**Low-inertia servo motor for machine axes, 100 mm flange**

**Who and why**
- Builders of packaging and handling machines need a brushless AC servo motor that drives an axis directly, starts and stops fast, and can be exchanged on site with four bolts and one cable.
- Yearly volume: 12,000.

**Performance**
- 4.18 N m continuous at stall, 11.1 N m peak, 4,750 rpm, 1.65 kW at top speed.
- Rotor inertia at most 1.6 kg cm².
- Shaft loads: 500 N radially at the middle of the extension and 100 N axially, either way. Bearing life at least 15,000 h under both, at a mean 3,000 rpm.
- Absolute position within one turn, 18 bits. The drive must also know the winding temperature.
- No holding brake.

**Size and mass**
- At most 270 mm long with its shaft, whichever way the cable leaves.
- Flange and body within 105 mm square; nothing more than 100 mm above the shaft axis.
- At most 5 kg.

**Must fit**
- Machine face: IEC 60072 FF100, 80 j6 pilot, four M6 screws on a 100 mm circle, fitted from the motor's side.
- Shaft end: 16 j6 × 40 mm, 5 × 5 × 25 key, M5 end thread.
- Drive: 480 V class, 680 V bus, 6.14 A crest continuous, 20 A peak. Encoder link on two wires that also carry 7 to 12 V.
- Cable: one, with a nine-contact M23 quick-lock plug. It must be possible to lead it forward, backward or to either side after mounting.
- Rotation and terminal order to IEC 60034-8.

**Environment**
- IP66, washed down and splashed with oil.
- Air up to 40 °C, no fan. Ratings hold on an aluminium plate of 305 × 305 × 12.7 mm.

# The design

**How slim should the rotor be?**

Torque and inertia pull against each other, so I start with the rotor. For a given magnetic shear, torque goes with D²L and inertia with D⁴L. At equal torque, inertia therefore goes with D².

I settle on 39 mm over the rotor and 76.5 mm of core. The cores come to 0.46 kg cm², the magnets to 0.57, and the shaft and small parts to about 0.35, so 1.4 in all. A 49 mm rotor would need only 48 mm of core, but its cores and magnets alone would reach 1.03 × (49/39)² = 1.63 kg cm², over the limit. A 33 mm rotor would need 107 mm of core. With the connector turned backward, that takes the length from 243.5 to 274 mm, also over.

The drive's current sets the winding. With four pole pairs, 4.18 N m at 6.14 A needs a flux linkage of 4.18 / (1.5 × 4 × 6.14) = 0.113 Wb. Four coils of 44 turns in series and a gap field of about 1.0 T give an estimated 0.117 Wb with the magnets at 85 °C, so 4.3 N m. That is a margin of only 3%, and magnets near 100 °C would take about half of it. At 20 A the straight-line figure is 14 N m; I count on 12.5 after saturation. At 4,750 rpm the back EMF is 0.117 × 1,990 rad/s = 233 V crest. With the winding's reactance I expect 310 V, and the bus gives 680/√3 = 393 V.

**Winding tightly through a 2 mm gap**

The stator has twelve teeth, each 5.8 mm wide. Flux of 0.117/176 = 0.66 mWb through 5.8 × 76.3 mm is 1.5 T, which electrical steel carries well. The slots open only 2.0 mm at the bore. In a one-piece stator, a winding nozzle carrying 0.88 mm enamelled wire would have to work through that gap, and neat layers would be lost. So each tooth is its own stack of 218 sheets, insulated and wound in the open. The twelve are then closed into a ring and laser-welded outside.

Sheets of 0.35 mm M270-35A keep the iron loss down at 317 Hz. The rotor sees a steadier field, so 0.5 mm M400-50A will do there. Both are stamped in compound dies from varnished strip and bonded. PET film lines the slots and moulded PPS insulators carry the coil ends. A circuit board behind the coils joins all 24 ends, in place of hand-made links.

The magnets are bonded to the flats of octagonal cores. At top speed each 7.7 g magnet pulls outward with 0.0077 × 0.0173 × 497² = 33 N, about 0.1 MPa over its bond. A glass-fibre band backs the bond up. Twelve slots and eight poles cog every 15°, so three rows set 5° apart cancel the main ripple.

**Getting 92 W out without a fan**

A phase has 34 m of 0.8 mm wire, 1.17 Ω cold and 1.63 Ω at 120 °C. At stall that gives 1.5 × 6.14² × 1.63 = 92 W. It must leave through the housing and the mounting face, so the stator is potted and shrunk into aluminium. The ring is 0.15 mm oversize. Heating the housing to 180 °C opens it by 0.30 mm, and the ring drops in. At 110 °C running, about 0.07 mm of grip remains, less up to 0.03 mm for the bore's tolerance; the ring's own is still to be set. A pin in a notch sets the angle.

The housing is a 6063 extrusion, sawn and bored. A die-cast one would taper 2.3 mm a side over 129.5 mm at 1° of draft, where the wall behind each notch is 4.0 mm. The corner notches come free with the section and let the M6 screws in from behind. A 10 mm screw head clears the notch by 0.8 mm; a common 12 mm washer does not fit.

Flange, rear plate and cover carry pockets, ribs, posts and bosses. At 12,000 a year they are die-cast in A380, and only seats, joints and holes are machined.

**Shaft loads and heat at the bearings**

The radial load acts 38.4 mm ahead of the front bearing's middle, and the bearings are 116.6 mm apart. The front one therefore carries 500 × 155/116.6 = 665 N. Forward thrust and spring preload add 240 N axially, for an equivalent load of about 820 N. A 6204 of 12.8 kN lasts (12,800/820)³ million turns, about 21,000 h at 3,000 rpm. At the same equivalent load, a 6203 of 9.6 kN would last about 9,000 h and fail the brief.

The front bearing locates the shaft. Its seat is 0.02 mm tight cold, but the aluminium outgrows the steel by more than that near 100 °C. A bevelled retaining ring therefore wedges the outer ring against its shoulder. The rear 6202 slides, pushed by a 140 N wave spring. That exceeds the 100 N thrust plus 10 N of rotor weight, so the rated thrust does not push the shaft back.

In the C45 shaft the most stressed section is the 15.6 mm relief groove at the mounting face. Bending there is 27 MPa and torsion at peak torque 15 MPa, 37 MPa combined before the notch effect. Even a notch factor of 4 makes that 148 MPa, against about 250 MPa for C45 in reversed bending. The key presses on the hub with 1,390 N over 2 × 25 mm, or 28 MPa.

**Encoder and cable**

The encoder's hub sits on a 1:10 taper at the shaft's tail. Bolting its body rigidly to the plate would force any run-out through the encoder. A 0.3 mm spring-steel arm gives sideways at about 200 N/mm, so 0.035 mm of run-out costs 7 N. It stays stiff in twist, at an estimated 1,300 N m/rad.

A fixed elbow would need a version for each cable direction. A bought swivelling M23 receptacle turns from −100° to +225° and covers all four. Inside, the phase leads and the encoder pair end in keyed plugs, and earth has its own screw on the rear plate. The leads lie in loops, so the elbow can turn and the cover can stand 70 mm off while they are plugged in. A Pt1000 between the coil ends reports through the encoder.

For sealing, the spigot O-rings are squeezed by 0.35 of 1.5 mm and the 2 mm cover gasket by 0.5 mm. A two-lip fluororubber seal runs on a hardened track on the shaft.

**Assembly and service**

The stator goes into the hot housing and is potted. The shaft takes balance rings, cores, magnets, band and rear bearing. It is pressed through the flange's bearing, and the front end goes into the stator. Then follow the rear plate with its spring, the encoder, the plugs and the wired cover. Shaft seal, key and labels come last. Four M4 screws open the cover to reach the encoder and plugs. The potted stator is not repairable; the user exchanges the motor.

**Check against the brief**

- Stall torque 4.18 N m: 4.3 estimated; to be tested, with little margin, also at standstill with one phase at the crest, where it takes 61 of the 92 W. If torque falls short, the core must grow.
- Peak 11.1 N m: 12.5 estimated; to be tested.
- 4,750 rpm: to be tested; I expect to need 310 V of 393 V.
- 1.65 kW in 40 °C air: to be tested, like the stall torque, on the 305 × 305 × 12.7 mm plate. I estimate 98 °C at the housing and 113 °C in the winding.
- Inertia: met, 1.4 of 1.6 kg cm².
- Shaft loads: met, 148 of about 250 MPa in the shaft with the notch effect. Bearing life: met for fatigue, about 21,000 h against 15,000; a grease that lasts as long near 100 °C is still to be chosen and tested.
- Length: met, 220.4 mm with the elbow forward and 243.5 mm with it backward, of 270 mm.
- Section: met, 95 of 105 mm over the flange's bumps. Height above the axis: met, 86.6 of 100 mm.
- Mass: 4.3 kg estimated; to be weighed.
- Machine face, shaft end, cable and its four directions: met, with an 80 j6 pilot, four 7 mm holes on 100 mm, a keyed 16 j6 × 40 mm end with M5 thread, and nine contacts in the swivelling M23.
- 18-bit position and winding temperature: met by the bought units; the encoder's maker must state its temperature limit, and its endurance near 100 °C is to be tested.
- Encoder link: met, two wires at 7 to 12 V. Drive supply: the inner power plug carries 23 A against the 20 A peak, and its 600 V rating covers a 480 V drive; the insulation is to be tested with pulses from the 680 V bus. No brake is fitted. Terminal order: U, V, W on A, B, C, turning clockwise seen from the shaft end.
- IP66: to be tested, especially at the shaft lip and at the stator pin, whose hole is closed only by its press fit and the rating label. The pin needs a sealant, which isn't in the model yet. The outer seals are FKM, which resists oil. Washdown would rust the blackened cover and connector screws, so they must become stainless.
- Volume: the dies and tools suit 12,000 a year.

Two trade-offs remain. The housing gets too hot to touch, so it carries a warning label. A label stops no burn, so before release the mounting instructions must demand a perforated guard wherever hands can reach the motor, and the continuous stall and 1.65 kW tests must be passed inside one. Protection from burns is missed until then, and the model has no guard. Within the brief's 105 mm square, its sheet and the air behind it would share 7.8 mm on each side of the housing. Its holes, air gap and fixing are still to be worked out, and so is a way out for the cable in all four directions. The buyer must say whether it may stand outside the square. The inner plugs are rated 125 °C and may see 120 °C. A guard can use up those 5 °C, so both tests must also measure the plugs. In the test motor, insulated thermocouples sit beside the contacts of all three plugs, and their wires leave through a hole that is drilled in the rear cover and sealed. Motors for sale have neither.

design.py (build123d, millimetres) builds the pieces and their assembly, and ends with product, the parts list, where each made piece names the folder of its shop programs. Its other words: bodies: what moves as one, the first standing still; joins: how the copies of a body hold; joints: a tree, each at 0 in the pose drawn; holds_by: the pair that keeps a setting, or hand, or load; flexible: thin and springy; stops: copies that meet at the end of a range; cables: drawn only; order: each copy with the way it comes from, and how far; show: about six seconds of the product at work; stands: false if it is held, hung or bolted down; mounted: what a wall, door or bench holds; in_place: wound, tied or threaded where it sits; carries: the load of its use; yearly: how many are made in a year; spec: the ratings, loads, sizes and flows of such a product; drives: what moves each axis; tools: tool points with their payload; tolerances: datums, sizes and fits that matter, by piece. Part 1 of 2:

FILE: design.py
"""Low-inertia AC servo motor: 100 mm bolt circle, three magnet stacks, one swivelling M23 connector."""
import functools
import math

from build123d import *

# Pieces on the motor's axis are drawn as seen from the shaft end: X across, Y up, Z along the shaft.

# Frame section: each corner notch has one round edge and one sharp one, set like a pinwheel
HALF = 44.7
ROUND_EDGE, ROUND_EDGE_R, SHARP_EDGE, SHARP_EDGE_R, NOTCH_R = 29.5, 4, 28.3, 1, 7.5
GROOVE_FROM, GROOVE_ROOT, GROOVE_TO, GROOVE_DEPTH, GROOVE_R = 10, 16.7, 19.4, 2, 0.5

# Lengths, from the mounting face back
FLANGE_T, HOUSING_L, PLATE_T, BODY_L = 10, 129.5, 4.2, 180.4
HOUSING_END = -FLANGE_T - HOUSING_L
COVER_MOUTH = HOUSING_END - PLATE_T
COVER_L = BODY_L + COVER_MOUTH

# Shop sizes
STOCK, OUTER_DRAFT, INNER_DRAFT, CAST_R = 0.5, 1.6, 3.2, 1
LEAD_IN, NOSE_R, SLIP, DRILL_POINT = 0.5, 0.4, 0.04, 0.3
PITCH = {2.5: 0.45, 3: 0.5, 4: 0.7, 5: 0.8}
CLEARANCE = {2.5: 2.9, 3: 3.4, 4: 4.5, 5: 5.5}

# Front flange: IEC 60072 FF100, pilot 80 j6, four holes for M6
BOLT_CIRCLE, BOLT_HOLE, PILOT_D, PILOT_H = 100, 7, 80, 2.8
CORNER_R, BUMP_H, BUMP_TOP, BUMP_FOOT, BUMP_R, BUMP_BLEND = 4, 2.8, 3.2, 6, 4, 2
AXIS_Z = HALF + BUMP_H
FRONT_SCREW, COUNTERBORE_D, COUNTERBORE_H = (-24.5, 39.7), 9.5, 5.5
POCKET_IN, POCKET_OUT, POCKET_FLOOR, RIB_W, RIB_TOP = 29.2, 36.4, -6.5, 6, 1.3
RELIEF_OUT, RELIEF_FLOOR, CORE_OUT, CORE_OUT_D, CORE_OUT_H = 42.3, -8, (-39.8, 24.3), 5, 6  # cored under the housing
SEAL_D, SEAL_W, SEAL_FLOOR = 52, 7, -7.8  # its face lies 0.8 behind the shaft's shoulder, clear of any hub
FRONT_BEARING, FRONT_BEARING_Z, FRONT_SEAT_TIGHT = (20, 28.6, 47, 14), -25.4, 0.02  # sealed 6204 C3 of 12.8 kN, 20,000 h under both shaft loads at 3,000 rpm: bore, inner ring, outside, width
BORE_CLIP_T, BORE_CLIP_D, BORE_CLIP_GROOVE, BORE_CLIP_BEVEL, BORE_CLIP_CLEAR = 1.75, 49, 50.4, 15, 0.3  # the bevelled ring wedges the bearing against its shoulder
FRONT_HUB_D, FRONT_HUB_END, FRONT_HUB_HOLE = 54.2, -27.7, 40

# Housing, its spigots and their O-rings
RAW_BORE, FRONT_BORE, STATOR_BORE, MOUTH_L = 78, 79, 80, 1.4
SPIGOT_L, SPIGOT_WALL, SPIGOT_PLAY, CORD, ORING_DEPTH, ORING_W, ORING_AT = 6.5, 4.2, 0.01, 1.5, 1.15, 2, 3.2  # the spigots fit H7/g6
DOWEL_D, DOWEL_L, DOWEL_TIGHT, DOWEL_LOOSE = 3, 12, 2.98, 3.2  # the spigots centre, the dowels only clock
FRONT_DOWEL, REAR_DOWEL, FRONT_DOWEL_IN, REAR_DOWEL_IN = (-17, -41.5), (14, 41.5), 7, 5
STATOR_PIN_D, STATOR_PIN_L, STATOR_PIN_TIGHT, STATOR_PIN_X, STATOR_PIN_TIP = 2.5, 6, 2.48, -112, 38.6  # under the rating label; it clocks the stator by a segment's notch
PLATE_SCREW = (21.5, 37.3)
HOUSING_TAPS = {5: (14, 18), 4: (11, 14.5), 3: (8.5, 11.5)}  # thread and drill depth

# Rear plate
REAR_BEARING, REAR_BEARING_Z, REAR_SEAT_PLAY = (15, 21.4, 35, 11), -140.5, 0.02  # sealed 6202 C3
REAR_HUB_D, REAR_HUB_H, REAR_FLOOR_T, REAR_HUB_HOLE, WEB_RIB_W, WEB_RIB_H = 42, 10, 2.8, 16, 3, 4.5
SPRING_GAP, SPRING_OD, SPRING_ID, SPRING_T, SPRING_PRESS, WAVES = 2, 34.2, 27.5, 0.5, 0.15, 3  # 140 N, more than the rated thrust and the rotor together
SPRING_FLOOR = REAR_BEARING_Z - SPRING_GAP - HOUSING_END
POST_R, POST_D, POST_H, EARTH_AT, EARTH_BOSS_D, EARTH_BOSS_H = 25.5, 6.6, 8.5, (-14.5, -25), 8.6, 7.8
GROMMET_Y, GROMMET_HOLE, GROMMET_BORE, GROMMET_D, GROMMET_LIP = -28.5, 10, 7.6, 12.6, 1.2
PLUG_WINDOW = [(9.5, 22.7, 1.2), (9.5, 31.3, 1.2), (3.5, 34, 1.2)]  # one side of the opening for the power plug and its latch
COUNTERSINK_D, TERMINAL_T, TERMINAL_REACH, TERMINAL_L = 6.9, 0.8, 7, 4
GASKET_T, GASKET_RECESS, GASKET_RIM, GASKET_PLAY, GASKET_LAP = 2, 1.5, 1.25, 0.25, 2  # the cover closes on the plate's rim and squeezes the gasket by a quarter, a tenth at the worst
WEB_T = PLATE_T - GASKET_RECESS

# Rear cover
EAR_T, COVER_RISE, COVER_DRAFT, COVER_CORE_DRAFT = 3.3, 10.5, 1.1, 1.8
SHOULDER_Y, RIDGE_Y, SCALLOP_X, SCALLOP_Y, SCALLOP_LIP = 30.7, 27.7, 35.2, 19.4, 18.6
COVER_NOTCH_R, RIDGE_R, SCALLOP_R, COVER_SCREW = 6, 1.8, 4.4, (40, 24)
COVER_WALL, COVER_BACK, CEILING, ROOM_R = 3.3, 2.7, 37.8, 2.5
SEAT_Y, SEAT_W = 45.3, 29
WIRE_HOLE, SEAT_TAP = 20, (4.8, 5.5)  # thread and drill depth: blind, because they lie outside the connector's O-ring

# Stator: twelve segments of bonded laminations
TEETH, SHEET, SHEETS, CORE_FRONT = 12, 0.35, 218, -39
CORE_L = SHEET * SHEETS
CORE_MID, CORE_REAR = CORE_FRONT - CORE_L / 2, CORE_FRONT - CORE_L
STATOR_D, STATOR_ID, YOKE_Y, TOOTH_W, TOOTH_ROOT_R = 80.15, 40, 35.2, 5.8, 0.5  # shrink fit: 0.15 tight at 20 C, 0.07 at 110 C, and 0.15 loose in the housing at 180 C
RING_GIVE = 0.03  # of the fit's 0.075 a side, the ring closes by this much and the housing stretches by the rest
TIP_W, TIP_Y, TIP_SHOULDER = 8.4, 20.6, 21.5
TONGUE_AT, TONGUE_R, TONGUE_PLAY, PEG_Y, PEG_HOLE = 38.2, 0.85, 0.03, 36.6, 1.6
PIN_NOTCH_W, PIN_NOTCH_Y, WELD_RELIEF = 2.6, 38.45, 0.4  # the beads lie below the seat
LINER_T, LINER_REACH, LINER_TIP, LINER_LAP = 0.25, 9, 4.9, 2.5  # it covers yoke, flank and tooth tip, and laps the insulator at each end
SEPARATOR_FROM, SEPARATOR_TO, SEPARATOR_OVER = 21.2, 36.1, 4.5
WINDOW_W, WINDOW_L, PEG_D, PEG_L, FOOT_T, FOOT_Y = 3.3, 10.6, 1.5, 2, 1.2, 38.4
OUTER_WALL, INNER_WALL, WALL_DRAFT = (YOKE_Y, 1.7, 16.6, 10.5), (20.3, 1.15, 5.6, 7.5), 0.8  # inner face, thickness, width, height
BOARD_PEG_Y, BOARD_PEG_D = 36.05, 1.2

# Coils: 44 turns of one unbroken enamelled wire in four layers, each given by its first and last row
WIRE_D, ENAMELLED_D, WIRE_PITCH, COIL_LEAD = 0.8, 0.88, 0.9, 10.6  # IEC 60317 grade 2, class 200, for inverter duty
LAYERS = ((0, 14), (14, 1), (1, 9), (9, 0))
COIL_L = CORE_L + 2 * LINER_LAP
COIL_START = (TOOTH_W / 2 + LINER_T + WIRE_PITCH / 2, YOKE_Y - LINER_T - WIRE_PITCH / 2)
COIL_FINISH = (-COIL_START[0] - WIRE_PITCH * (len(LAYERS) - 1), COIL_START[1] - WIRE_PITCH * LAYERS[-1][1])
RESIN_ID, RESIN_PLAY, RESIN_CAP = 40.2, 0.2, 2

# Connection board, power plug and temperature sensor
BOARD_OD, BOARD_ID, BOARD_T, COIL_HOLE, LEAD_HOLE, BOARD_PEG_HOLE = 77.6, 43.6, 1.6, 1.1, 1.5, 1.7
BOARD_Z = CORE_REAR - OUTER_WALL[3] - BOARD_T
HEADER, HEADER_Y, HEADER_FLOOR, HEADER_PITCH, HEADER_TAIL_Y, HEADER_TAIL = (18.8, 8.8, 11.5), 27, 2.5, 5.7, 24.8, (1.2, 2.6)
POWER_PLUG, PLUG_KEY, PLUG_PLAY = (16.4, 6.4, 19), 1.5, 0.1  # with its latch it passes the cover's wire hole
LATCH_W, LATCH_T, LATCH_CATCH, LATCH_AT, LATCH_ROOT = 4, 0.8, 0.6, 8.5, 16
LEAD_PADS = [(k * HEADER_PITCH, HEADER_TAIL_Y) for k in (-1, 0, 1)]
SENSOR_R, SENSOR_ANGLE, SENSOR_D, SENSOR_L, SENSOR_HOLE = 24.6, 165, 2.2, 4.5, 2.4
POWER_LEAD, SIGNAL_LEAD = 2, 0.9  # ETFE on 1.5 and 0.14 mm2

# Rotor
ROWS, POLES, SKEW, CORE_AF, CORE_CORNER_R, CORE_BORE = 3, 8, 5, 31, 0.5, 22
ROTOR_SHEET, ROW_SHEETS = 0.5, 51
ROW_L = ROTOR_SHEET * ROW_SHEETS
ROTOR_L = ROWS * ROW_L
ROTOR_REAR = CORE_FRONT - ROTOR_L
MAGNET_W, MAGNET_T, MAGNET_EDGE, MAGNET_CROWN, MAGNET_L, BAND_T = 12.4, 3.7, 1.4, 7, 25.3, 0.3
ROTOR_R = CORE_AF / 2 + MAGNET_T
BALANCE_D, BALANCE_BORE, BALANCE_T = 30, 22.01, 3.5  # drilled for balance on each finished rotor; drawn undrilled

# Shaft: 16 x 40 with a DIN 6885 key 5 x 5 x 25 and an M5 end hole
SHAFT_D, SHAFT_END, SHAFT_CHAMFER, KEY_W, KEY_L, KEY_END, KEYWAY_DEPTH, KEY_ANGLE = 16, 40, 0.8, 5, 25, 39.3, 3, 12
BEARING_TIGHT, CORE_TIGHT, KEY_TIGHT, COLLAR_D, NECK_D, TAIL_D = 0.01, 0.06, 0.03, 25, 20, 12
TRACK_D, TRACK_FROM, TRACK_RAMP, SHOULDER_D, TRACK_LEAD = 19.9, -8.2, 0.6, 18, 2.5  # the bearing passes clear over the seal's hardened track; DIN 3760: within 20 h11, lead-in of about 20 degrees
STUB_D, STUB_TIP_D, STUB_CONE_L, STUB_FROM, STUB_END = 8, 7, 10, -147, -158  # a 1:10 taper centres the encoder
RELIEF_W, RELIEF_DEPTH = 1.5, 0.2
SHAFT_CLIP_T, SHAFT_CLIP_GROOVE, SHAFT_CLIP_W = 1.2, 19, 1.3  # DIN 471
END_HOLES = {5: (12.5, 17, 7), 3: (9, 12, 4.4)}  # thread depth, drill depth, 60 degree centre

# Encoder and torque arm
ARM_T, ARM_H, ARM_HOLE, ARM_WAIST, ARM_SIDE, ARM_CORNER_R = 0.3, 38, 11, 9.6, (16, 21), 2
ARM_LEG_W, ARM_LEG_REACH, ARM_EYE_D, ARM_ROOT_R = 1.3, 16, 6.4, 0.6
ARM_Z = HOUSING_END - POST_H - ARM_T
ENCODER_D, ENCODER_L, ENCODER_NOSE, ENCODER_WALL, ENCODER_SCREW_R, ENCODER_TAP, ENCODER_PAD_H = 36, 19.5, 10, 1.5, 14, 6.5, 0.6
HUB_D, HUB_WEB, DISC_D, DISC_T, ENCODER_BOARD_T, ENCODER_BOARD_HOLE = 13, 5, 30, 0.8, 1.2, 8
SOCKET, SOCKET_Y, PLUG, PLUG_PITCH = (11, 5.5, 4.2), 16, (9, 8, 2.6), 2
SENSOR_SOCKET, SENSOR_PLUG = (7, *SOCKET[1:]), (5, *PLUG[1:])  # the plug passes the grommet
PLUG_Z = ARM_Z - ENCODER_L - ENCODER_BOARD_T - SOCKET[2] / 2

# Connector: rotatable M23 x 1 quick-lock receptacle, drawn on its seat with the mouth toward +X
SWIVEL_X, SWIVEL_RANGE = -163, (-100, 225)
BASE_W, BASE_H, BASE_EAR, BASE_PITCH, BASE_SCALLOP_R, BASE_COLLAR_D, BASE_COLLAR_H = 28, 9.6, 4, 22.6, 3, 25, 12.4
BASE_SHOULDER = ((15, BASE_H), (20, 4.6))  # a cone slopes the sides down toward the screws
BARREL_Z, HOOD_D, HOOD_END, BACK_X, BACK_W, BACK_T, MOUTH_X = 27.7, 26, 21.5, -13.2, 11, 2.5, 40.5
NECK_FOOT_D, NECK_TOP_D, SEAM_Z, SEAM_X = 25.8, 24, 33, -5.2
CREST_H, CREST_W, FLUTES, FLUTE_W, FLUTE_DEPTH, PAD, CHIN = 0.6, 7, (27, 42, 62), 1.6, 0.45, (6, 9.5), (9.5, 8)
CREST_TAIL_W, CREST_FIELD, HOOD_SCREW_X, HOOD_SCREW = 5.6, (0, 18.5, 4.4, 2, 0.3), -9.6, (4, 1.2, 2, 3)  # sunk field: from, to, its two widths, depth; head and shank: across, long
THREAD_D, THREAD_FROM, THREAD_TURNS, BARREL_COLLAR, BARREL_ROOT_D = 23, 26.2, 9, (23.6, 2.6), 21.6
LOCK_AT, LOCK_FLAT, LOCK_GUIDE = 160, 24, (2.2, 3.4, 0.4)  # degrees from the side, degrees wide; the guides in the nose: width, length, depth
INSERT_D, INSERT_FROM, INSERT_FACE, INSERT_WALL, PIN_FROM, PIN_TIP = 19.4, 14, 29.5, 0.7, 12, 38.5
POWER_PINS = {"A": (-5.4, 2.2), "B": (-3.2, -4.6), "C": (3.2, -4.6), "D": (5.4, 2.2)}
SIGNAL_PINS = {"E": (-1.5, 6.4), "H": (1.5, 6.4), "F": (-1.7, 2.6), "G": (1.7, 2.6), "L": (0, -0.6)}
SWIVEL_D, SWIVEL_FLOOR, SWIVEL_TUBE_D, SWIVEL_BORE, BEAD_D, BEAD_H = 23, 2.2, 17.6, 15.6, 19.2, 1.4
SLEEVE_T, SLEEVE_D, SLEEVE_TOP, STOP_H = 0.4, 19, 6.6, 2
THIN_CORD, THIN_DEPTH, THIN_W, NECK_ORING_Z, BASE_ORING_D = 1, 0.78, 1.4, 9.4, 22

# Labels
LABEL, LABEL_X, LABEL_R, LABEL_T = (36, 19), -107.3, 3, 0.1
RATING_LABEL, RATING_LABEL_X = (60, 40), -100

UP, DOWN = (Align.CENTER, Align.CENTER, Align.MIN), (Align.CENTER, Align.CENTER, Align.MAX)


def turned(point, degrees):
    """A point, or a corner with its radius, turned about the axis."""
    c, s = math.cos(math.radians(degrees)), math.sin(math.radians(degrees))
    return (point[0] * c - point[1] * s, point[0] * s + point[1] * c, *point[2:])


def pinwheel(points):
    return [turned(p, a) for a in (0, 90, 180, 270) for p in points]


def mirrored(points):
    return [(-x, *rest) for x, *rest in points[::-1]]


def lean(depth, degrees):
    return abs(depth) * math.tan(math.radians(degrees))


def inset(corners, by):
    """An anticlockwise list of corners (x, y, radius) with every side moved inward."""
    moved = []
    for before, (x, y, r), after in zip(corners[-1:] + corners, corners, corners[1:] + corners[:1]):
        a, b = Vector(x - before[0], y - before[1]).normalized(), Vector(after[0] - x, after[1] - y).normalized()
        shift = Vector(-a.Y - b.Y, a.X + b.X) * (by / (1 + a.dot(b)))
        moved.append((x + shift.X, y + shift.Y, r and max(r - math.copysign(1, a.cross(b).Z) * by, NOSE_R)))
    return moved


def bends(corners):
    """For each corner (x, y) or (x, y, radius): its point, or the start, middle and end of its arc."""
    found = []
    for before, (x, y, *r), after in zip(corners[-1:] + corners, corners, corners[1:] + corners[:1]):
        tip, r = Vector(x, y), sum(r)
        a, b = (Vector(*before[:2]) - tip).normalized(), (Vector(*after[:2]) - tip).normalized()
        half = math.radians(a.get_angle(b)) / 2
        found.append((tip + a * (r / math.tan(half)), tip + (a + b).normalized() * (r / math.sin(half) - r), tip + b * (r / math.tan(half))) if r else (tip,))
    return found


def outline(corners, z=0):
    """The face inside a list of corners, at height z and looking up."""
    found, edges = bends(corners), []
    for bend, following in zip(found, found[1:] + found[:1]):
        edges += [Edge.make_three_point_arc(*bend)] if len(bend) == 3 else []
        edges.append(Edge.make_line(bend[-1], following[0]))
    face = Face(Wire(edges)).moved(Pos(0, 0, z))
    return face if face.normal_at().Z > 0 else -face


def half_section(corners):
    """Corners (radius, z), to be revolved about Z."""
    return Plane.XZ * outline(corners)


def oblong(x0, x1, y0, y1, r=0):
    return [(x0, y0, r), (x1, y0, r), (x1, y1, r), (x0, y1, r)]


def drafted(corners, z0, z1, degrees):
    """The two ends of a loft that narrows from z0 to z1."""
    return [outline(corners, z0), outline(inset(corners, lean(z1 - z0, degrees)), z1)]


@functools.cache
def blind_hole(d, depth, drill, drill_depth):
    """A tapped or reamed hole from z = 0 down, with the drill's run-on and point."""
    steps = [(0, 0), (d / 2, 0), (d / 2, -depth), (drill / 2, -depth), (drill / 2, -drill_depth), (0, -drill_depth - DRILL_POINT * drill)]
    return Solid.revolve(half_section(steps), 360, Axis.Z)


def tapped(d, depth, drill_depth):
    return blind_hole(d, depth, d - PITCH[d], drill_depth)


def dowel_hole(depth):
    """Reamed for a pressed dowel."""
    return blind_hole(DOWEL_TIGHT, depth + 0.5, DOWEL_D - 0.2, depth + 1.2)


def clocking_hole(depth):
    """Drilled to slip over a dowel."""
    return Solid.revolve(half_section([(0, 0), (DOWEL_LOOSE / 2, 0), (DOWEL_LOOSE / 2, -depth - 0.5), (0, -depth - 0.5 - DRILL_POINT * DOWEL_LOOSE)]), 360, Axis.Z)


NOTCH = [(-ROUND_EDGE, HALF, ROUND_EDGE_R), (-ROUND_EDGE, SHARP_EDGE, NOTCH_R), (-HALF, SHARP_EDGE, SHARP_EDGE_R)]
GROOVE = [(-HALF, GROOVE_TO, GROOVE_R), (GROOVE_DEPTH - HALF, GROOVE_ROOT, GROOVE_R), (-HALF, GROOVE_FROM, GROOVE_R)]
FRAME = pinwheel(NOTCH)
HALF_PROFILE = NOTCH + GROOVE + [(x, -y, r) for x, y, r in GROOVE[::-1]] + [turned(c, 90) for c in NOTCH]
PROFILE = HALF_PROFILE + [turned(c, 180) for c in HALF_PROFILE]
BUMP = [(FRONT_SCREW[0] + BUMP_FOOT, HALF, BUMP_BLEND), (FRONT_SCREW[0] + BUMP_TOP, AXIS_Z, BUMP_R), (FRONT_SCREW[0] - BUMP_TOP, AXIS_Z, BUMP_R), (FRONT_SCREW[0] - BUMP_FOOT, HALF, BUMP_BLEND)]
FLANGE = pinwheel(BUMP + [(-HALF, HALF, CORNER_R)])

BOLT_HOLES = pinwheel([turned((BOLT_CIRCLE / 2, 0), 45)])
FRONT_SCREWS = pinwheel([FRONT_SCREW])
COVER_SCREWS = [COVER_SCREW, *mirrored([COVER_SCREW]), turned(COVER_SCREW, -90), *mirrored([turned(COVER_SCREW, -90)])]
PLATE_SCREWS = [PLATE_SCREW, *mirrored([PLATE_SCREW]), turned(PLATE_SCREW, -90), *mirrored([turned(PLATE_SCREW, -90)])]
REAR_DOWELS = [REAR_DOWEL, *mirrored([REAR_DOWEL])]
POSTS = [(POST_R, 0), (-POST_R, 0)]
ENCODER_SCREWS = [(0, ENCODER_SCREW_R), (0, -ENCODER_SCREW_R)]
BASE_SCREWS = pinwheel([(BASE_PITCH / 2, BASE_PITCH / 2)])
TOOTH_ANGLES = [k * 360 / TEETH for k in range(TEETH)]
SENSOR_AT = turned((0, SENSOR_R), SENSOR_ANGLE)
OUTSIDE = 65  # a radius beyond every corner


def spigot(bore, face, way):
    """A spigot's turned outline, from its tip to the rim of the face that it stands on."""
    r, tip = (bore - SPIGOT_PLAY) / 2, face + way * SPIGOT_L
    return [(r - SPIGOT_WALL - 1, tip), (r - LEAD_IN, tip), (r, tip - way * LEAD_IN), (r, face, NOSE_R), (OUTSIDE, face)]


def oring_groove(bore, face, way):
    return oblong(bore / 2 - ORING_DEPTH, bore / 2 + 1, face + way * (ORING_AT - ORING_W / 2), face + way * (ORING_AT + ORING_W / 2))


def cast_spigot(bore, face, web, way):
    """The same spigot as cast, from the web inside it to the face outside."""
    r, tip = bore / 2, face + way * (SPIGOT_L + STOCK)
    return [(r - SPIGOT_WALL - lean(SPIGOT_L, 4.5), web, CAST_R), (r - SPIGOT_WALL, tip, CAST_R), (r + 0.3, tip), (r + 0.6, face + way * STOCK, CAST_R)]


def ribs(r0, r1, width, floor, top):
    """Four drafted ribs on the diagonals, with round roots and crests."""
    foot, crest = width / 2, width / 2 - lean(top - floor, INNER_DRAFT + 2)
    side = [(foot + 2, floor - 0.5), (foot + 2, floor - 0.05), (foot, floor - 0.05, CAST_R), (crest, top, 0.6)]
    rib = Solid.extrude(Plane.YZ * outline(side + mirrored(side), r0), (r1 - r0, 0, 0))
    return [Rot(0, 0, angle) * rib for angle in range(45, 360, 90)]


FLANGE_FACE = [(SEAL_D / 2 - 1, PILOT_H), (PILOT_D / 2 - LEAD_IN, PILOT_H), (PILOT_D / 2, PILOT_H - LEAD_IN), (PILOT_D / 2, 0, NOSE_R), (OUTSIDE, 0)]
FRONT_SEAT = (FRONT_BEARING[2] - FRONT_SEAT_TIGHT) / 2
FLANGE_BORE = [(SEAL_D / 2 + LEAD_IN, PILOT_H), (SEAL_D / 2, PILOT_H - 2 * LEAD_IN), (SEAL_D / 2, SEAL_FLOOR, NOSE_R), (FRONT_SEAT + LEAD_IN, SEAL_FLOOR), (FRONT_SEAT, SEAL_FLOOR - LEAD_IN),
               (FRONT_SEAT, FRONT_BEARING_Z, NOSE_R), (FRONT_HUB_HOLE / 2, FRONT_BEARING_Z), (FRONT_HUB_HOLE / 2, FRONT_HUB_END - 1)]
CLIP_Z = FRONT_BEARING_Z + FRONT_BEARING[3]
BEVEL_FROM = FRONT_BEARING[2] / 2 - 0.5
CLIP_GROOVE = [(BEVEL_FROM, CLIP_Z - BORE_CLIP_CLEAR), (BORE_CLIP_GROOVE / 2, CLIP_Z - BORE_CLIP_CLEAR),
               (BORE_CLIP_GROOVE / 2, CLIP_Z + BORE_CLIP_T - lean(BORE_CLIP_GROOVE / 2 - BEVEL_FROM, BORE_CLIP_BEVEL)), (BEVEL_FROM, CLIP_Z + BORE_CLIP_T)]


@functools.cache
def flange_casting():
    top, seat, seal, hub = PILOT_H + STOCK, FRONT_BEARING[2] / 2, SEAL_D / 2, FRONT_HUB_D / 2
    pocket_draft = lean(top - POCKET_FLOOR, INNER_DRAFT)
    with BuildPart() as casting:
        loft(drafted(inset(FLANGE, -lean(STOCK, OUTER_DRAFT)), STOCK, -FLANGE_T - STOCK, OUTER_DRAFT), ruled=True)
        Hole(RELIEF_OUT + 0.3)
        revolve(half_section([
            (PILOT_D / 2 + 3, STOCK), (PILOT_D / 2 + 0.55, STOCK, CAST_R), (PILOT_D / 2 + 0.4, top),
            (POCKET_OUT, top, CAST_R), (POCKET_OUT - pocket_draft, POCKET_FLOOR, 1.5), (POCKET_IN + pocket_draft, POCKET_FLOOR, 1.5), (POCKET_IN, top, CAST_R),
            (seal - 0.3, top), (seal - 0.8, SEAL_FLOOR + STOCK, CAST_R), (seat - 0.25, SEAL_FLOOR + STOCK), (seat - 0.95, FRONT_BEARING_Z + STOCK, CAST_R),
            (FRONT_HUB_HOLE / 2 - 0.3, FRONT_BEARING_Z + STOCK), (FRONT_HUB_HOLE / 2 - 0.6, FRONT_HUB_END),
            (hub, FRONT_HUB_END, CAST_R), (hub + lean(FRONT_HUB_END + FLANGE_T, INNER_DRAFT), -FLANGE_T, 1.5),
            *cast_spigot(FRONT_BORE, -FLANGE_T, -FLANGE_T, -1)[:-1], (FRONT_BORE / 2 + 0.85, RELIEF_FLOOR, 0.6), (RELIEF_OUT - 0.3, RELIEF_FLOOR, 0.6), (RELIEF_OUT, -FLANGE_T - STOCK),
            (PILOT_D / 2 + 3, -FLANGE_T - STOCK)]), Axis.Z)
        add(ribs(POCKET_IN - 1, POCKET_OUT + 1, RIB_W, POCKET_FLOOR, RIB_TOP))
        with Locations([Pos(x, y, -FLANGE_T - STOCK) for x, y in pinwheel([CORE_OUT])]):
            core_out = [(0, 0), (CORE_OUT_D / 2, 0), (CORE_OUT_D / 2 - lean(CORE_OUT_H, 4.5), CORE_OUT_H, CAST_R), (0, CORE_OUT_H)]
            add(Solid.revolve(half_section(core_out), 360, Axis.Z), mode=Mode.SUBTRACT)
        with Locations([(x, y, STOCK) for x, y in BOLT_HOLES]):
            Cone(BOLT_HOLE / 2 - 0.85, BOLT_HOLE / 2 - 0.2, FLANGE_T + 2 * STOCK, align=DOWN, mode=Mode.SUBTRACT)
        with Locations([(x, y, STOCK) for x, y in FRONT_SCREWS]):
            Cone(COUNTERBORE_D / 2 - 0.7, COUNTERBORE_D / 2 - 0.25, COUNTERBORE_H, align=DOWN, mode=Mode.SUBTRACT)
        with Locations([(x, y, STOCK - COUNTERBORE_H) for x, y in FRONT_SCREWS]):
            Cone(CLEARANCE[5] / 2 - 0.7, CLEARANCE[5] / 2 - 0.25, FLANGE_T + 2 * STOCK - COUNTERBORE_H, align=DOWN, mode=Mode.SUBTRACT)
    return casting.part


def make_front_flange():
    rear = spigot(FRONT_BORE, -FLANGE_T, -1)
    with BuildPart() as flange:
        add(flange_casting())
        revolve(half_section(FLANGE_FACE + [(OUTSIDE, 10), (FLANGE_FACE[0][0], 10)]), Axis.Z, mode=Mode.SUBTRACT)
        revolve(half_section(FLANGE_BORE + [(0, FLANGE_BORE[-1][1]), (0, PILOT_H)]), Axis.Z, mode=Mode.SUBTRACT)
        revolve(half_section(CLIP_GROOVE), Axis.Z, mode=Mode.SUBTRACT)
        revolve(half_section(rear + [(OUTSIDE, FRONT_HUB_END), (rear[0][0], FRONT_HUB_END)]), Axis.Z, mode=Mode.SUBTRACT)
        revolve(half_section(oring_groove(FRONT_BORE, -FLANGE_T, -1)), Axis.Z, mode=Mode.SUBTRACT)
        with Locations(BOLT_HOLES):
            Hole(BOLT_HOLE / 2)
        with Locations(FRONT_SCREWS):
            CounterBoreHole(CLEARANCE[5] / 2, COUNTERBORE_D / 2, COUNTERBORE_H)
        with Locations(Pos(*FRONT_DOWEL, -FLANGE_T) * Rot(180, 0, 0)):
            add(clocking_hole(DOWEL_L - FRONT_DOWEL_IN), mode=Mode.SUBTRACT)
    return flange.part


HOUSING_BORE = [(STATOR_BORE / 2 + LEAD_IN, -HOUSING_L), (STATOR_BORE / 2, MOUTH_L - HOUSING_L), (STATOR_BORE / 2, CORE_FRONT + FLANGE_T), (FRONT_BORE / 2, CORE_FRONT + FLANGE_T),
                (FRONT_BORE / 2, -MOUTH_L), (FRONT_BORE / 2 + LEAD_IN, 0)]
HOUSING_RELIEF = (STATOR_BORE / 2 + RELIEF_DEPTH, CORE_FRONT + FLANGE_T - RELIEF_W, CORE_FRONT + FLANGE_T)  # the stator's sharp edge seats flat on the shoulder


def make_housing():
    with BuildPart() as housing:
        extrude(outline(PROFILE), -HOUSING_L)
        revolve(half_section(HOUSING_BORE + [(0, 0), (0, -HOUSING_L)]), Axis.Z, mode=Mode.SUBTRACT)
        revolve(half_section(oblong(0, *HOUSING_RELIEF)), Axis.Z, mode=Mode.SUBTRACT)
        with Locations(FRONT_SCREWS):
            add(tapped(5, *HOUSING_TAPS[5]), mode=Mode.SUBTRACT)
        with Locations(FRONT_DOWEL):
            add(dowel_hole(FRONT_DOWEL_IN), mode=Mode.SUBTRACT)
        for places, hole in ((COVER_SCREWS, tapped(4, *HOUSING_TAPS[4])), (PLATE_SCREWS, tapped(3, *HOUSING_TAPS[3])), (REAR_DOWELS, dowel_hole(REAR_DOWEL_IN))):
            with Locations([Pos(x, y, -HOUSING_L) * Rot(180, 0, 0) for x, y in places]):
                add(hole, mode=Mode.SUBTRACT)
        with Locations(Pos(0, -HALF, STATOR_PIN_X + FLANGE_T) * Rot(90, 0, 0)):
            Hole(STATOR_PIN_TIGHT / 2, STATOR_PIN_L)
    return housing.part


def cover_section(rise=0):
    """The cover across the axis: the frame's notches, a scallop for each screw, and the lower half lifted by rise."""
    def side(top_edge, top_r, low_edge, low_r):
        def corner(edge, r):
            return [(-edge, HALF, r), (-edge, SHOULDER_Y, COVER_NOTCH_R), (-SCALLOP_X, RIDGE_Y, RIDGE_R), (-SCALLOP_X, SCALLOP_Y, SCALLOP_R), (-HALF, SCALLOP_LIP, RIDGE_R)]
        return corner(top_edge, top_r) + [(-y, x + rise, r) for x, y, r in corner(low_edge, low_r)]
    return side(ROUND_EDGE, ROUND_EDGE_R, ROUND_EDGE, ROUND_EDGE_R) + mirrored(side(SHARP_EDGE, SHARP_EDGE_R + 1, SHARP_EDGE, SHARP_EDGE_R + 1))


# The gasket's recess follows the cover's wall, outside the plate's screws and inside the dowels and the cover's screws
DOWEL_LAND = [(REAR_DOWEL[0] + 2.4, HALF - GASKET_RIM, CAST_R), (REAR_DOWEL[0] + 2.1, REAR_DOWEL[1] - 1.9, 1.8)]
RECESS = inset(cover_section(), GASKET_RIM) + DOWEL_LAND + mirrored(DOWEL_LAND)
REAR_SEAT = (REAR_BEARING[2] + REAR_SEAT_PLAY) / 2
PLATE_BORE = [(REAR_SEAT + LEAD_IN, REAR_HUB_H), (REAR_SEAT, REAR_HUB_H - LEAD_IN), (REAR_SEAT, SPRING_FLOOR, NOSE_R), (REAR_HUB_HOLE / 2, SPRING_FLOOR)]


@functools.cache
def plate_casting():
    hub, back = REAR_HUB_D / 2, SPRING_FLOOR - REAR_FLOOR_T
    with BuildPart() as casting:
        loft(drafted(FRAME, STOCK, -PLATE_T, OUTER_DRAFT + 1), ruled=True)
        loft(drafted(RECESS, -PLATE_T, -WEB_T, 2 * INNER_DRAFT), ruled=True, mode=Mode.SUBTRACT)
        Hole(STATOR_BORE / 2 - 3)
        revolve(half_section([
            (STATOR_BORE / 2 + 3, -WEB_T), (hub - 0.5, -WEB_T, CAST_R), (hub - 0.7, back, CAST_R), (REAR_HUB_HOLE / 2 - 0.7, back), (REAR_HUB_HOLE / 2 - 0.3, SPRING_FLOOR + STOCK),
            (REAR_SEAT - 0.85, SPRING_FLOOR + STOCK, CAST_R), (REAR_SEAT - 0.25, REAR_HUB_H), (hub, REAR_HUB_H, CAST_R), (hub + lean(REAR_HUB_H, INNER_DRAFT), 0, CAST_R),
            *cast_spigot(STATOR_BORE, 0, 0, 1), (STATOR_BORE / 2 + 3, STOCK)]), Axis.Z)
        add(ribs(hub - 1, STATOR_BORE / 2 - SPIGOT_WALL + 1, WEB_RIB_W, 0, WEB_RIB_H))
        for places, d, h in ((POSTS, POST_D, POST_H), ([EARTH_AT], EARTH_BOSS_D, EARTH_BOSS_H + STOCK)):
            foot, root = d / 2 + lean(h - WEB_T, INNER_DRAFT), 0.05 - WEB_T
            with Locations(places):
                add(Solid.revolve(half_section([(0, -h), (d / 2, -h), (foot, root, 0.7), (foot + 1, root), (foot + 1, root + 1), (0, root + 1)]), 360, Axis.Z))
        with Locations((0, GROMMET_Y)):
            Cone(GROMMET_HOLE / 2 - 0.65, GROMMET_HOLE / 2 - 0.3, WEB_T, align=DOWN, mode=Mode.SUBTRACT)
        loft(drafted(PLUG_WINDOW + mirrored(PLUG_WINDOW), 0, -WEB_T, 2 * INNER_DRAFT), ruled=True, mode=Mode.SUBTRACT)
    return casting.part


def make_rear_plate():
    front = spigot(STATOR_BORE, 0, 1)
    with BuildPart() as plate:
        add(plate_casting())
        revolve(half_section(front + [(OUTSIDE, REAR_HUB_H), (front[0][0], REAR_HUB_H)]), Axis.Z, mode=Mode.SUBTRACT)
        revolve(half_section(oring_groove(STATOR_BORE, 0, 1)), Axis.Z, mode=Mode.SUBTRACT)
        revolve(half_section(PLATE_BORE + [(REAR_HUB_HOLE / 2, -POST_H), (0, -POST_H), (0, REAR_HUB_H)]), Axis.Z, mode=Mode.SUBTRACT)
        for places, d in ((COVER_SCREWS, CLEARANCE[4]), (REAR_DOWELS, DOWEL_LOOSE), (POSTS, 3), ([EARTH_AT], 4), ([(0, GROMMET_Y)], GROMMET_HOLE)):
            with Locations(places):
                Hole(d / 2)
        with Locations((*EARTH_AT, -EARTH_BOSS_H)):
            Cylinder(EARTH_BOSS_D, 2 * STOCK, align=DOWN, mode=Mode.SUBTRACT)
        with Locations([Pos(x, y, -WEB_T) * Rot(180, 0, 0) for x, y in PLATE_SCREWS]):
            CounterSinkHole(CLEARANCE[3] / 2, COUNTERSINK_D / 2, counter_sink_angle=90)
    return plate.part


def cover_room(z):
    """The outline of the room inside the cover, at height z from its mouth, negative toward the back."""
    rise = COVER_RISE * (STOCK - z) / (COVER_L + STOCK) * 0.93
    return inset([(x, min(y, CEILING), ROOM_R) for x, y, _ in inset(cover_section(rise), COVER_WALL)], lean(STOCK - z, COVER_CORE_DRAFT))


SEAT_Z = SWIVEL_X - COVER_MOUTH
SEAT_PLANE = Plane((0, SEAT_Y, SEAT_Z), x_dir=(0, 0, 1), z_dir=(0, 1, 0))


@functools.cache
def cover_core():
    with BuildPart() as core:
        loft([outline(cover_room(z), z) for z in (STOCK, COVER_BACK - COVER_L)], ruled=True)
        fillet(core.faces().sort_by(Axis.Z)[0].edges(), CAST_R)
    return core.part


@functools.cache
def cover_casting():
    ear_draft = lean(EAR_T + STOCK, OUTER_DRAFT + 1)
    with BuildPart() as casting:
        loft([outline(inset(cover_section(), ear_draft + 0.05), -EAR_T), outline(inset(cover_section(COVER_RISE), ear_draft + lean(COVER_L - EAR_T, COVER_DRAFT)), -COVER_L)], ruled=True)
        fillet(casting.faces().sort_by(Axis.Z)[0].edges(), CAST_R)
        loft(drafted(FRAME, STOCK, -EAR_T, OUTER_DRAFT + 1), ruled=True)
        loft([SEAT_PLANE * end for end in drafted(oblong(-SEAT_W / 2, SEAT_W / 2, -SEAT_W / 2, SEAT_W / 2, 3), -2, STOCK, INNER_DRAFT + 2)], ruled=True)
        add(cover_core(), mode=Mode.SUBTRACT)
        with Locations(SEAT_PLANE.offset(STOCK)):
            Cone(WIRE_HOLE / 2 - lean(12, INNER_DRAFT + 0.5), WIRE_HOLE / 2, 12, align=DOWN, mode=Mode.SUBTRACT)
    return casting.part


def make_rear_cover():
    with BuildPart() as cover:
        add(cover_casting())
        split(bisect_by=Plane.XY, keep=Keep.BOTTOM)
        split(bisect_by=SEAT_PLANE, keep=Keep.BOTTOM)
        with Locations(COVER_SCREWS):
            Hole(CLEARANCE[4] / 2, EAR_T + 1)
        with Locations(REAR_DOWELS):
            add(clocking_hole(DOWEL_L - REAR_DOWEL_IN - PLATE_T), mode=Mode.SUBTRACT)
        with Locations(SEAT_PLANE), Locations(BASE_SCREWS):
            add(tapped(2.5, *SEAT_TAP), mode=Mode.SUBTRACT)
    return cover.part


def make_cover_gasket():
    with BuildPart() as gasket:
        extrude(outline(inset(RECESS, GASKET_PLAY)), GASKET_T)
        extrude(outline(inset(cover_room(STOCK), GASKET_LAP)), GASKET_T, mode=Mode.SUBTRACT)
    return gasket.part


def make_stator_lamination():  # the strip is bought coated with insulating and bonding varnish
    edge = 180 / TEETH
    slot = [(TIP_W / 2, STATOR_ID / 4), (TIP_W / 2, TIP_Y, 0.3), (TOOTH_W / 2, TIP_SHOULDER, TOOTH_ROOT_R), (TOOTH_W / 2, YOKE_Y, TOOTH_ROOT_R), (STATOR_D, YOKE_Y), (STATOR_D, STATOR_ID / 4)]
    with BuildPart() as lamination:
        with BuildSketch():
            Circle(STATOR_D / 2)
            Circle(STATOR_ID / 2, mode=Mode.SUBTRACT)
            add(outline([(0, 0), turned((0, STATOR_D), -edge), turned((0, STATOR_D), edge)]), mode=Mode.INTERSECT)
            add([outline(slot), outline(mirrored(slot))], mode=Mode.SUBTRACT)
            with Locations(turned((0, TONGUE_AT), edge)):
                Circle(TONGUE_R)
            with Locations(turned((0, TONGUE_AT), -edge)):
                Circle(TONGUE_R + TONGUE_PLAY, mode=Mode.SUBTRACT)
            with Locations([turned((0, STATOR_D / 2), side * edge) for side in (1, -1)]):
                Circle(WELD_RELIEF, mode=Mode.SUBTRACT)
            with Locations((0, PEG_Y)):
                Circle(PEG_HOLE / 2, mode=Mode.SUBTRACT)
            add(outline(oblong(-PIN_NOTCH_W / 2, PIN_NOTCH_W / 2, PIN_NOTCH_Y, STATOR_D, 0.3)), mode=Mode.SUBTRACT)
        extrude(amount=SHEET)
    return lamination.part


SHOULDER_SLOPE = math.degrees(math.atan2(TIP_SHOULDER - TIP_Y, (TIP_W - TOOTH_W) / 2))
LINER_BACK = [(LINER_REACH, YOKE_Y, 0), (TOOTH_W / 2, YOKE_Y, TOOTH_ROOT_R), (TOOTH_W / 2, TIP_SHOULDER, TOOTH_ROOT_R), (LINER_TIP, TIP_SHOULDER - lean(LINER_TIP - TOOTH_W / 2, SHOULDER_SLOPE), 0)]


def make_slot_liner():
    x, y, r = TOOTH_W / 2 + LINER_T, YOKE_Y - LINER_T, TOOTH_ROOT_R - LINER_T
    edge = Vector(*LINER_BACK[-1][:2]) + Vector(*turned((0, LINER_T), -SHOULDER_SLOPE))
    with BuildPart() as liner:
        extrude(outline(LINER_BACK + [(edge.X, edge.Y), (x, edge.Y + lean(edge.X - x, SHOULDER_SLOPE), r), (x, y, r), (LINER_REACH, y)]), COIL_L / 2, both=True)
    return liner.part


def make_phase_separator():  # of the liners' film, between the two phases that share a slot
    with BuildPart() as separator:
        with Locations((0, SEPARATOR_FROM)):
            Box(LINER_T, SEPARATOR_TO - SEPARATOR_FROM, CORE_L + 2 * SEPARATOR_OVER, align=(Align.MIN, Align.MIN, Align.CENTER))
    return separator.part


def saddle(r, rise, y0):
    """The end of a coil or of its former, as a face across the tooth at y0."""
    ends = [(-r, y0, 0), (-r, y0, rise), (0, y0, rise + r), (r, y0, rise), (r, y0, 0)]
    return Face(Wire([Edge.make_line(*ends[:2]), Edge.make_three_point_arc(*ends[1:4]), Edge.make_line(*ends[3:]), Edge.make_line(ends[-1], ends[0])]))


@functools.cache
def insulator_body():
    """It continues the tooth and the yoke, so that the liners lie on it."""
    with BuildPart() as body:
        for y, t, w, h in (OUTER_WALL, INNER_WALL):
            loft(drafted(oblong(-w / 2, w / 2, y, y + t), 0, h, WALL_DRAFT), ruled=True)
        extrude(saddle(TOOTH_W / 2, LINER_LAP + LINER_T, INNER_WALL[0] + INNER_WALL[1] / 2), OUTER_WALL[0] - INNER_WALL[0], dir=(0, 1, 0))
        loft(drafted(oblong(-OUTER_WALL[2] / 2 + 1, OUTER_WALL[2] / 2 - 1, BOARD_PEG_Y, FOOT_Y), 0, FOOT_T, WALL_DRAFT), ruled=True)
    return body.part


WINDOW_Y = (INNER_WALL[0] + INNER_WALL[1] + OUTER_WALL[0]) / 2


def make_tooth_insulator():
    with BuildPart() as insulator:
        add(insulator_body())
        window = oblong(-WINDOW_W / 2, WINDOW_W / 2, WINDOW_Y - WINDOW_L / 2, WINDOW_Y + WINDOW_L / 2, 0.8)
        loft(drafted(window, INNER_WALL[3], 0, WALL_DRAFT), ruled=True, mode=Mode.SUBTRACT)
        with Locations((0, PEG_Y)):
            Cone(PEG_D / 2 - 0.1, PEG_D / 2, PEG_L, align=DOWN)
        with Locations((0, BOARD_PEG_Y, OUTER_WALL[3])):
            Cone(BOARD_PEG_D / 2, BOARD_PEG_D / 2 - 0.1, PEG_L, align=UP)
    return insulator.part


def wire_at(layer, row, side, end):
    """Where a straight run of the wire ends: on the right (1) or left (-1) of the tooth, at its front (1) or rear (-1)."""
    return Vector(side * (COIL_START[0] + WIRE_PITCH * layer), COIL_START[1] - WIRE_PITCH * row, end * COIL_L / 2)


def coil_turns():
    """Each turn: its layer, the row that it runs forward in and the row that it comes back in."""
    return [(layer, row, row + step) for layer, (first, last) in enumerate(LAYERS) for step in [1 if last > first else -1] for row in range(first, last, step)]


def make_coil():
    turns, lead = coil_turns(), Vector(0, 0, -COIL_LEAD)
    with BuildPart() as coil:
        with BuildLine() as wire:
            for turn, following in zip(turns, turns[1:] + [None]):
                layer, out, back = turn
                run = Line(wire_at(layer, out, 1, -1) + lead * (turn == turns[0]), wire_at(layer, out, 1, 1))
                TangentArc(run @ 1, wire_at(layer, back, -1, 1), tangent=(0, 0, 1))
                run = Line(wire_at(layer, back, -1, 1), wire_at(layer, back, -1, -1) + lead * (not following))
                if following:
                    TangentArc(run @ 1, wire_at(following[0], back, 1, -1), tangent=(0, 0, -1))
        with BuildSketch(Plane(wire_at(0, 0, 1, -1) + lead)):
            Circle(ENAMELLED_D / 2)
        sweep(path=wire.wire())
    return coil.part


def wound_end(end):
    """The room that one tooth's insulator, liners, coil and separator take at the front (1) or the rear (-1) of the core."""
    around = WIRE_PITCH / 2 + RESIN_PLAY
    with BuildPart() as room:
        add(insulator_body())
        for layer in (1, 3):
            corner = wire_at(layer, LAYERS[layer][0], 1, end)
            extrude(saddle(corner.X + around, LINER_LAP, corner.Y - around), OUTER_WALL[0] + OUTER_WALL[1] / 2 - corner.Y + around, dir=(0, 1, 0))
        for half, y0, y1 in ((LINER_REACH, YOKE_Y - LINER_T, YOKE_Y), (LINER_TIP + LINER_T, LINER_BACK[-1][1], TIP_SHOULDER)):
            extrude(outline(oblong(-half, half, y0 - RESIN_PLAY, y1 + RESIN_PLAY)), LINER_LAP + RESIN_PLAY)
        add(Rot(0, 90 - 90 * end, 0) * Rot(0, 0, -180 / TEETH) * Pos(0, 0, -CORE_L / 2 * end) * make_phase_separator())
    return room.part


def make_front_potting():  # poured under vacuum; the same pour fills the slots; only its two ends are drawn
    with BuildPart() as resin:
        revolve(half_section(oblong(RESIN_ID / 2, FRONT_BORE / 2, 0, OUTER_WALL[3])), Axis.Z)
        with PolarLocations(0, TEETH), Locations((0, -RING_GIVE)):
            add(wound_end(1), mode=Mode.SUBTRACT)
    return resin.part


def make_rear_potting():
    """It closes over the board, covers the solder joints and anchors the header."""
    board, back = OUTER_WALL[3], OUTER_WALL[3] + BOARD_T
    with BuildPart() as resin:
        revolve(half_section([(RESIN_ID / 2, 0), (STATOR_BORE / 2, 0), (STATOR_BORE / 2, back + RESIN_CAP), (BOARD_ID / 2, back + RESIN_CAP), (BOARD_ID / 2, back),
                              (BOARD_OD / 2, back), (BOARD_OD / 2, board), (RESIN_ID / 2, board)]), Axis.Z)
        with PolarLocations(0, TEETH), Locations((0, -RING_GIVE)):
            add(wound_end(-1), mode=Mode.SUBTRACT)
        with Locations([turned((-x, y), a) for x, y in (COIL_START, COIL_FINISH) for a in TOOTH_ANGLES]):
            Cylinder(COIL_HOLE / 2, LINER_LAP + COIL_LEAD, align=UP, mode=Mode.SUBTRACT)
        with Locations([(*turned((0, BOARD_PEG_Y), a), back) for a in TOOTH_ANGLES]):
            Cylinder(BOARD_PEG_D / 2, PEG_L - BOARD_T, align=UP, mode=Mode.SUBTRACT)
        with Locations((0, HEADER_Y, back)):
            Box(*HEADER, align=UP, mode=Mode.SUBTRACT)
        with Locations([(x, y, back) for x, y in LEAD_PADS]):
            Cylinder(LEAD_HOLE / 2, HEADER_TAIL[1], align=DOWN, mode=Mode.SUBTRACT)
        with Locations((-SENSOR_AT[0], SENSOR_AT[1], back + RESIN_CAP)):
            Hole(SENSOR_D / 2, RESIN_CAP + BOARD_T + SENSOR_L)
    return resin.part


def make_connection_board():
    with BuildPart() as board:
        with BuildSketch():
            Circle(BOARD_OD / 2)
            Circle(BOARD_ID / 2, mode=Mode.SUBTRACT)
            for places, d in (([COIL_START, COIL_FINISH], COIL_HOLE), ([(0, BOARD_PEG_Y)], BOARD_PEG_HOLE)):
                with Locations([turned(p, a) for p in places for a in TOOTH_ANGLES]):
                    Circle(d / 2, mode=Mode.SUBTRACT)
            for places, d in ((LEAD_PADS, LEAD_HOLE), ([SENSOR_AT], SENSOR_HOLE)):
                with Locations(places):
                    Circle(d / 2, mode=Mode.SUBTRACT)
        extrude(amount=BOARD_T)
    return board.part


def plug_section(play=0):
    """The power plug across its poles; one corner is cut off as its key."""
    w, h = POWER_PLUG[0] / 2, POWER_PLUG[1] / 2
    return inset([(w, -h, 0), (w, h, 0), (-w, h, 0), (-w, PLUG_KEY - h, 0), (PLUG_KEY - w, -h, 0)], -play)


def latch_part(corners):
    """Corners (y, z) of the latch or its catch, seen from the side."""
    return Solid.extrude(Plane.YZ * outline(corners, -LATCH_W / 2), (LATCH_W, 0, 0))


def make_power_header():  # housing and solder tails as one, the contacts undrawn
    top = HEADER[1] / 2
    with BuildPart() as header:
        Box(*HEADER, align=DOWN)
        extrude(outline(plug_section(PLUG_PLAY), -HEADER_FLOOR), -HEADER[2], mode=Mode.SUBTRACT)
        add(latch_part([(top, -LATCH_AT), (top + LATCH_CATCH, -LATCH_AT), (top + LATCH_CATCH, -LATCH_AT - 0.5), (top, -LATCH_AT - 2.2)]))
        with Locations([(x, y - HEADER_Y) for x, y in LEAD_PADS]):
            Cylinder(HEADER_TAIL[0] / 2, HEADER_TAIL[1], align=UP)
    return header.part

def make_power_plug():
    """Drawn in the header's place. A thumb on the latch's tail frees it."""
    hook, under, end = HEADER[1] / 2 + 0.05, HEADER[1] / 2 + LATCH_CATCH + PLUG_PLAY, -HEADER_FLOOR - POWER_PLUG[2]
    with BuildPart() as plug:
        extrude(outline(plug_section(), -HEADER_FLOOR), -POWER_PLUG[2])
        chamfer(plug.faces().sort_by(Axis.Z)[-1].edges(), LEAD_IN)
        add(latch_part([(0, -LATCH_ROOT), (under, -LATCH_ROOT), (under, 0.05 - LATCH_AT), (hook, 0.05 - LATCH_AT), (hook, 0.6 - LATCH_AT), (under + LATCH_T, 2.4 - LATCH_AT),
                        (under + LATCH_T, end), (under, end), (under, -LATCH_ROOT - LATCH_T), (0, -LATCH_ROOT - LATCH_T)]))
    return plug.part


def make_temperature_sensor():
    with BuildPart() as sensor:
        Cylinder(SENSOR_D / 2, SENSOR_L, align=UP)
        chamfer(sensor.edges().sort_by(Axis.Z)[-1], 0.3)
    return sensor.part


# Shaft seats from the collar outward: diameter, shoulder, far end
FRONT_SEATS = [(FRONT_BEARING[0] + BEARING_TIGHT, FRONT_BEARING_Z, 0), (SHAFT_D, 0, SHAFT_END)]
REAR_SHOULDER = REAR_BEARING_Z + REAR_BEARING[3]
REAR_SEATS = [(CORE_BORE + CORE_TIGHT, CORE_FRONT + BALANCE_T, ROTOR_REAR - BALANCE_T - 1), (NECK_D, ROTOR_REAR - BALANCE_T - 1, REAR_SHOULDER),
              (REAR_BEARING[0] + BEARING_TIGHT, REAR_SHOULDER, REAR_BEARING_Z - 1), (TAIL_D, REAR_BEARING_Z - 1, STUB_FROM), (STUB_D, STUB_FROM, STUB_END)]
GROUND_SEATS = FRONT_SEATS + REAR_SEATS[::2]
# Ground outlines (radius, z) that lead up to a seat from its far end: the seal's track, and the encoder's taper
NOSES = {0: [(SHOULDER_D / 2, 0), (TRACK_D / 2, -TRACK_LEAD), (TRACK_D / 2, TRACK_FROM), (FRONT_SEATS[0][0] / 2, TRACK_FROM - TRACK_RAMP)],
         STUB_END: [(STUB_TIP_D / 2, STUB_END), (STUB_D / 2, STUB_END + STUB_CONE_L)]}


def shaft_steps(seats, stock=0):
    """One end's outline (radius, z), from the tip to the collar, with a lead-in on each step."""
    steps = []
    for seat in seats[::-1]:
        d, shoulder, end = seat
        r, way, ground = d / 2, math.copysign(1, end - shoulder), seat in GROUND_SEATS
        lead = SHAFT_CHAMFER if end == SHAFT_END else LEAD_IN
        steps += [(x + stock, z) for x, z in NOSES[end]] if end in NOSES else [(r - lead, end), (r + stock * ground, end - way * (lead + stock * ground))]
        steps.append((r + stock * ground, shoulder, 0 if ground else NOSE_R))
    return steps + [(COLLAR_D / 2 - 0.3, shoulder), (COLLAR_D / 2, shoulder - way * 0.3)]


SHAFT_GROOVES = [(d - 2 * RELIEF_DEPTH, *sorted((shoulder, shoulder + math.copysign(RELIEF_W, end - shoulder)))) for d, shoulder, end in GROUND_SEATS] + [(SHAFT_CLIP_GROOVE, CLIP_Z, CLIP_Z + SHAFT_CLIP_W)]
KEYWAY_FROM = KEY_END - KEY_L


def make_shaft():
    with BuildPart() as shaft:
        revolve(half_section([(0, SHAFT_END), *shaft_steps(FRONT_SEATS), *shaft_steps(REAR_SEATS)[::-1], (0, STUB_END)]), Axis.Z)
        for d, z0, z1 in SHAFT_GROOVES:
            revolve(half_section(oblong(d / 2, COLLAR_D, z0, z1)), Axis.Z, mode=Mode.SUBTRACT)
        for size, place in ((5, Pos(0, 0, SHAFT_END)), (3, Pos(0, 0, STUB_END) * Rot(180, 0, 0))):
            depth, drill_depth, centre = END_HOLES[size]
            with Locations(place):
                add(tapped(size, depth, drill_depth), mode=Mode.SUBTRACT)
                Cone(0, centre / 2, lean(centre / 2, 60), align=DOWN, mode=Mode.SUBTRACT)
        with BuildSketch(Plane.XZ.offset(KEYWAY_DEPTH - SHAFT_D / 2)):
            SlotCenterPoint((0, SHAFT_END), (0, KEYWAY_FROM), KEY_W - KEY_TIGHT)
        extrude(amount=-KEY_W, mode=Mode.SUBTRACT)
    return shaft.part


def make_key():
    with BuildPart() as key:
        Box(KEY_W, KEY_W, KEY_L, align=(Align.CENTER, Align.MIN, Align.MAX))
        chamfer(key.edges(), 0.25)
    return key.part


ROTOR_OUTLINE = [turned((lean(CORE_AF / 2, 180 / POLES), CORE_AF / 2, CORE_CORNER_R), k * 360 / POLES) for k in range(POLES)]


def make_rotor_lamination():  # the strip is bought coated with insulating and bonding varnish
    with BuildPart() as lamination:
        extrude(outline(ROTOR_OUTLINE), ROTOR_SHEET)
        Hole(CORE_BORE / 2)
    return lamination.part


def make_magnet():
    base, crown = CORE_AF / 2, math.sqrt(ROTOR_R ** 2 - MAGNET_CROWN ** 2 / 4)
    with BuildPart() as magnet:
        with BuildSketch():
            with BuildLine():
                top = ThreePointArc((-MAGNET_CROWN / 2, crown), (0, ROTOR_R), (MAGNET_CROWN / 2, crown))
                TangentArc(top @ 1, (MAGNET_W / 2, base + MAGNET_EDGE), tangent=top % 1)
                TangentArc(top @ 0, (-MAGNET_W / 2, base + MAGNET_EDGE), tangent=-(top % 0))
                Polyline((MAGNET_W / 2, base + MAGNET_EDGE), (MAGNET_W / 2, base), (-MAGNET_W / 2, base), (-MAGNET_W / 2, base + MAGNET_EDGE))
            make_face()
        extrude(amount=MAGNET_L / 2, both=True)
    return magnet.part


def make_rotor_band():
    with BuildPart() as band:
        Cylinder(ROTOR_R + BAND_T, ROTOR_L)
        Hole(ROTOR_R)
    return band.part


def make_balance_ring():
    with BuildPart() as ring:
        Cylinder(BALANCE_D / 2, BALANCE_T, align=UP)
        Hole(BALANCE_BORE / 2)
        chamfer(ring.edges().filter_by(GeomType.CIRCLE).group_by(Axis.Z)[-1], LEAD_IN)
    return ring.part


def ball_track(bore, outside, width, play):
    return Pos(0, 0, width / 2) * Solid.make_torus((bore + outside) / 4, 0.145 * (outside - bore) + play)


def inner_ring(bore, shoulder, outside, width):
    with BuildPart() as ring:
        revolve(half_section([(bore / 2, 0.3), (bore / 2 + 0.3, 0), (shoulder / 2, 0), (shoulder / 2, width), (bore / 2 + 0.3, width), (bore / 2, width - 0.3)]), Axis.Z)
        add(ball_track(bore, outside, width, SLIP / 2), mode=Mode.SUBTRACT)
    return ring.part


def outer_ring(bore, shoulder, outside, width):
    """With its balls and seals, which lie a little below the faces."""
    r, land, lip = outside / 2, outside / 2 - 3.2, shoulder / 2 + 0.05
    face = [(lip, 0.3), (land, 0.3), (land, 0), (r - 0.3, 0), (r, 0.3)]
    with BuildPart() as ring:
        revolve(half_section(face + [(x, width - z) for x, z in face[::-1]]), Axis.Z)
        add(ball_track(bore, outside, width, 0))
    return ring.part


def make_front_bearing_inner():
    return inner_ring(*FRONT_BEARING)


def make_front_bearing_outer():
    return outer_ring(*FRONT_BEARING)


def make_rear_bearing_inner():
    return inner_ring(*REAR_BEARING)


def make_rear_bearing_outer():
    return outer_ring(*REAR_BEARING)


def circlip(groove, width, lug, t):
    """An open ring that tapers toward its two eyes; a negative width lies inside the groove's circle."""
    r, eye = groove / 2, groove / 2 + math.copysign(lug / 2, width)
    eyes = [turned((0, eye), s * math.degrees((lug / 2 + 1) / eye)) for s in (1, -1)]
    with BuildPart() as clip:
        with BuildSketch():
            with Locations((0, -width / 4 * (width > 0))):
                Circle(r + 0.75 * max(width, 0))
            with Locations((0, -width / 4 * (width < 0))):
                Circle(r + 0.75 * min(width, 0), mode=Mode.SUBTRACT)
            with Locations((0, r)):
                Rectangle(lug, 2 * lug, mode=Mode.SUBTRACT)
            with Locations(eyes):
                Circle(lug / 2 - 0.1)
                Circle(lug / 5, mode=Mode.SUBTRACT)
        extrude(amount=t)
    return clip.part
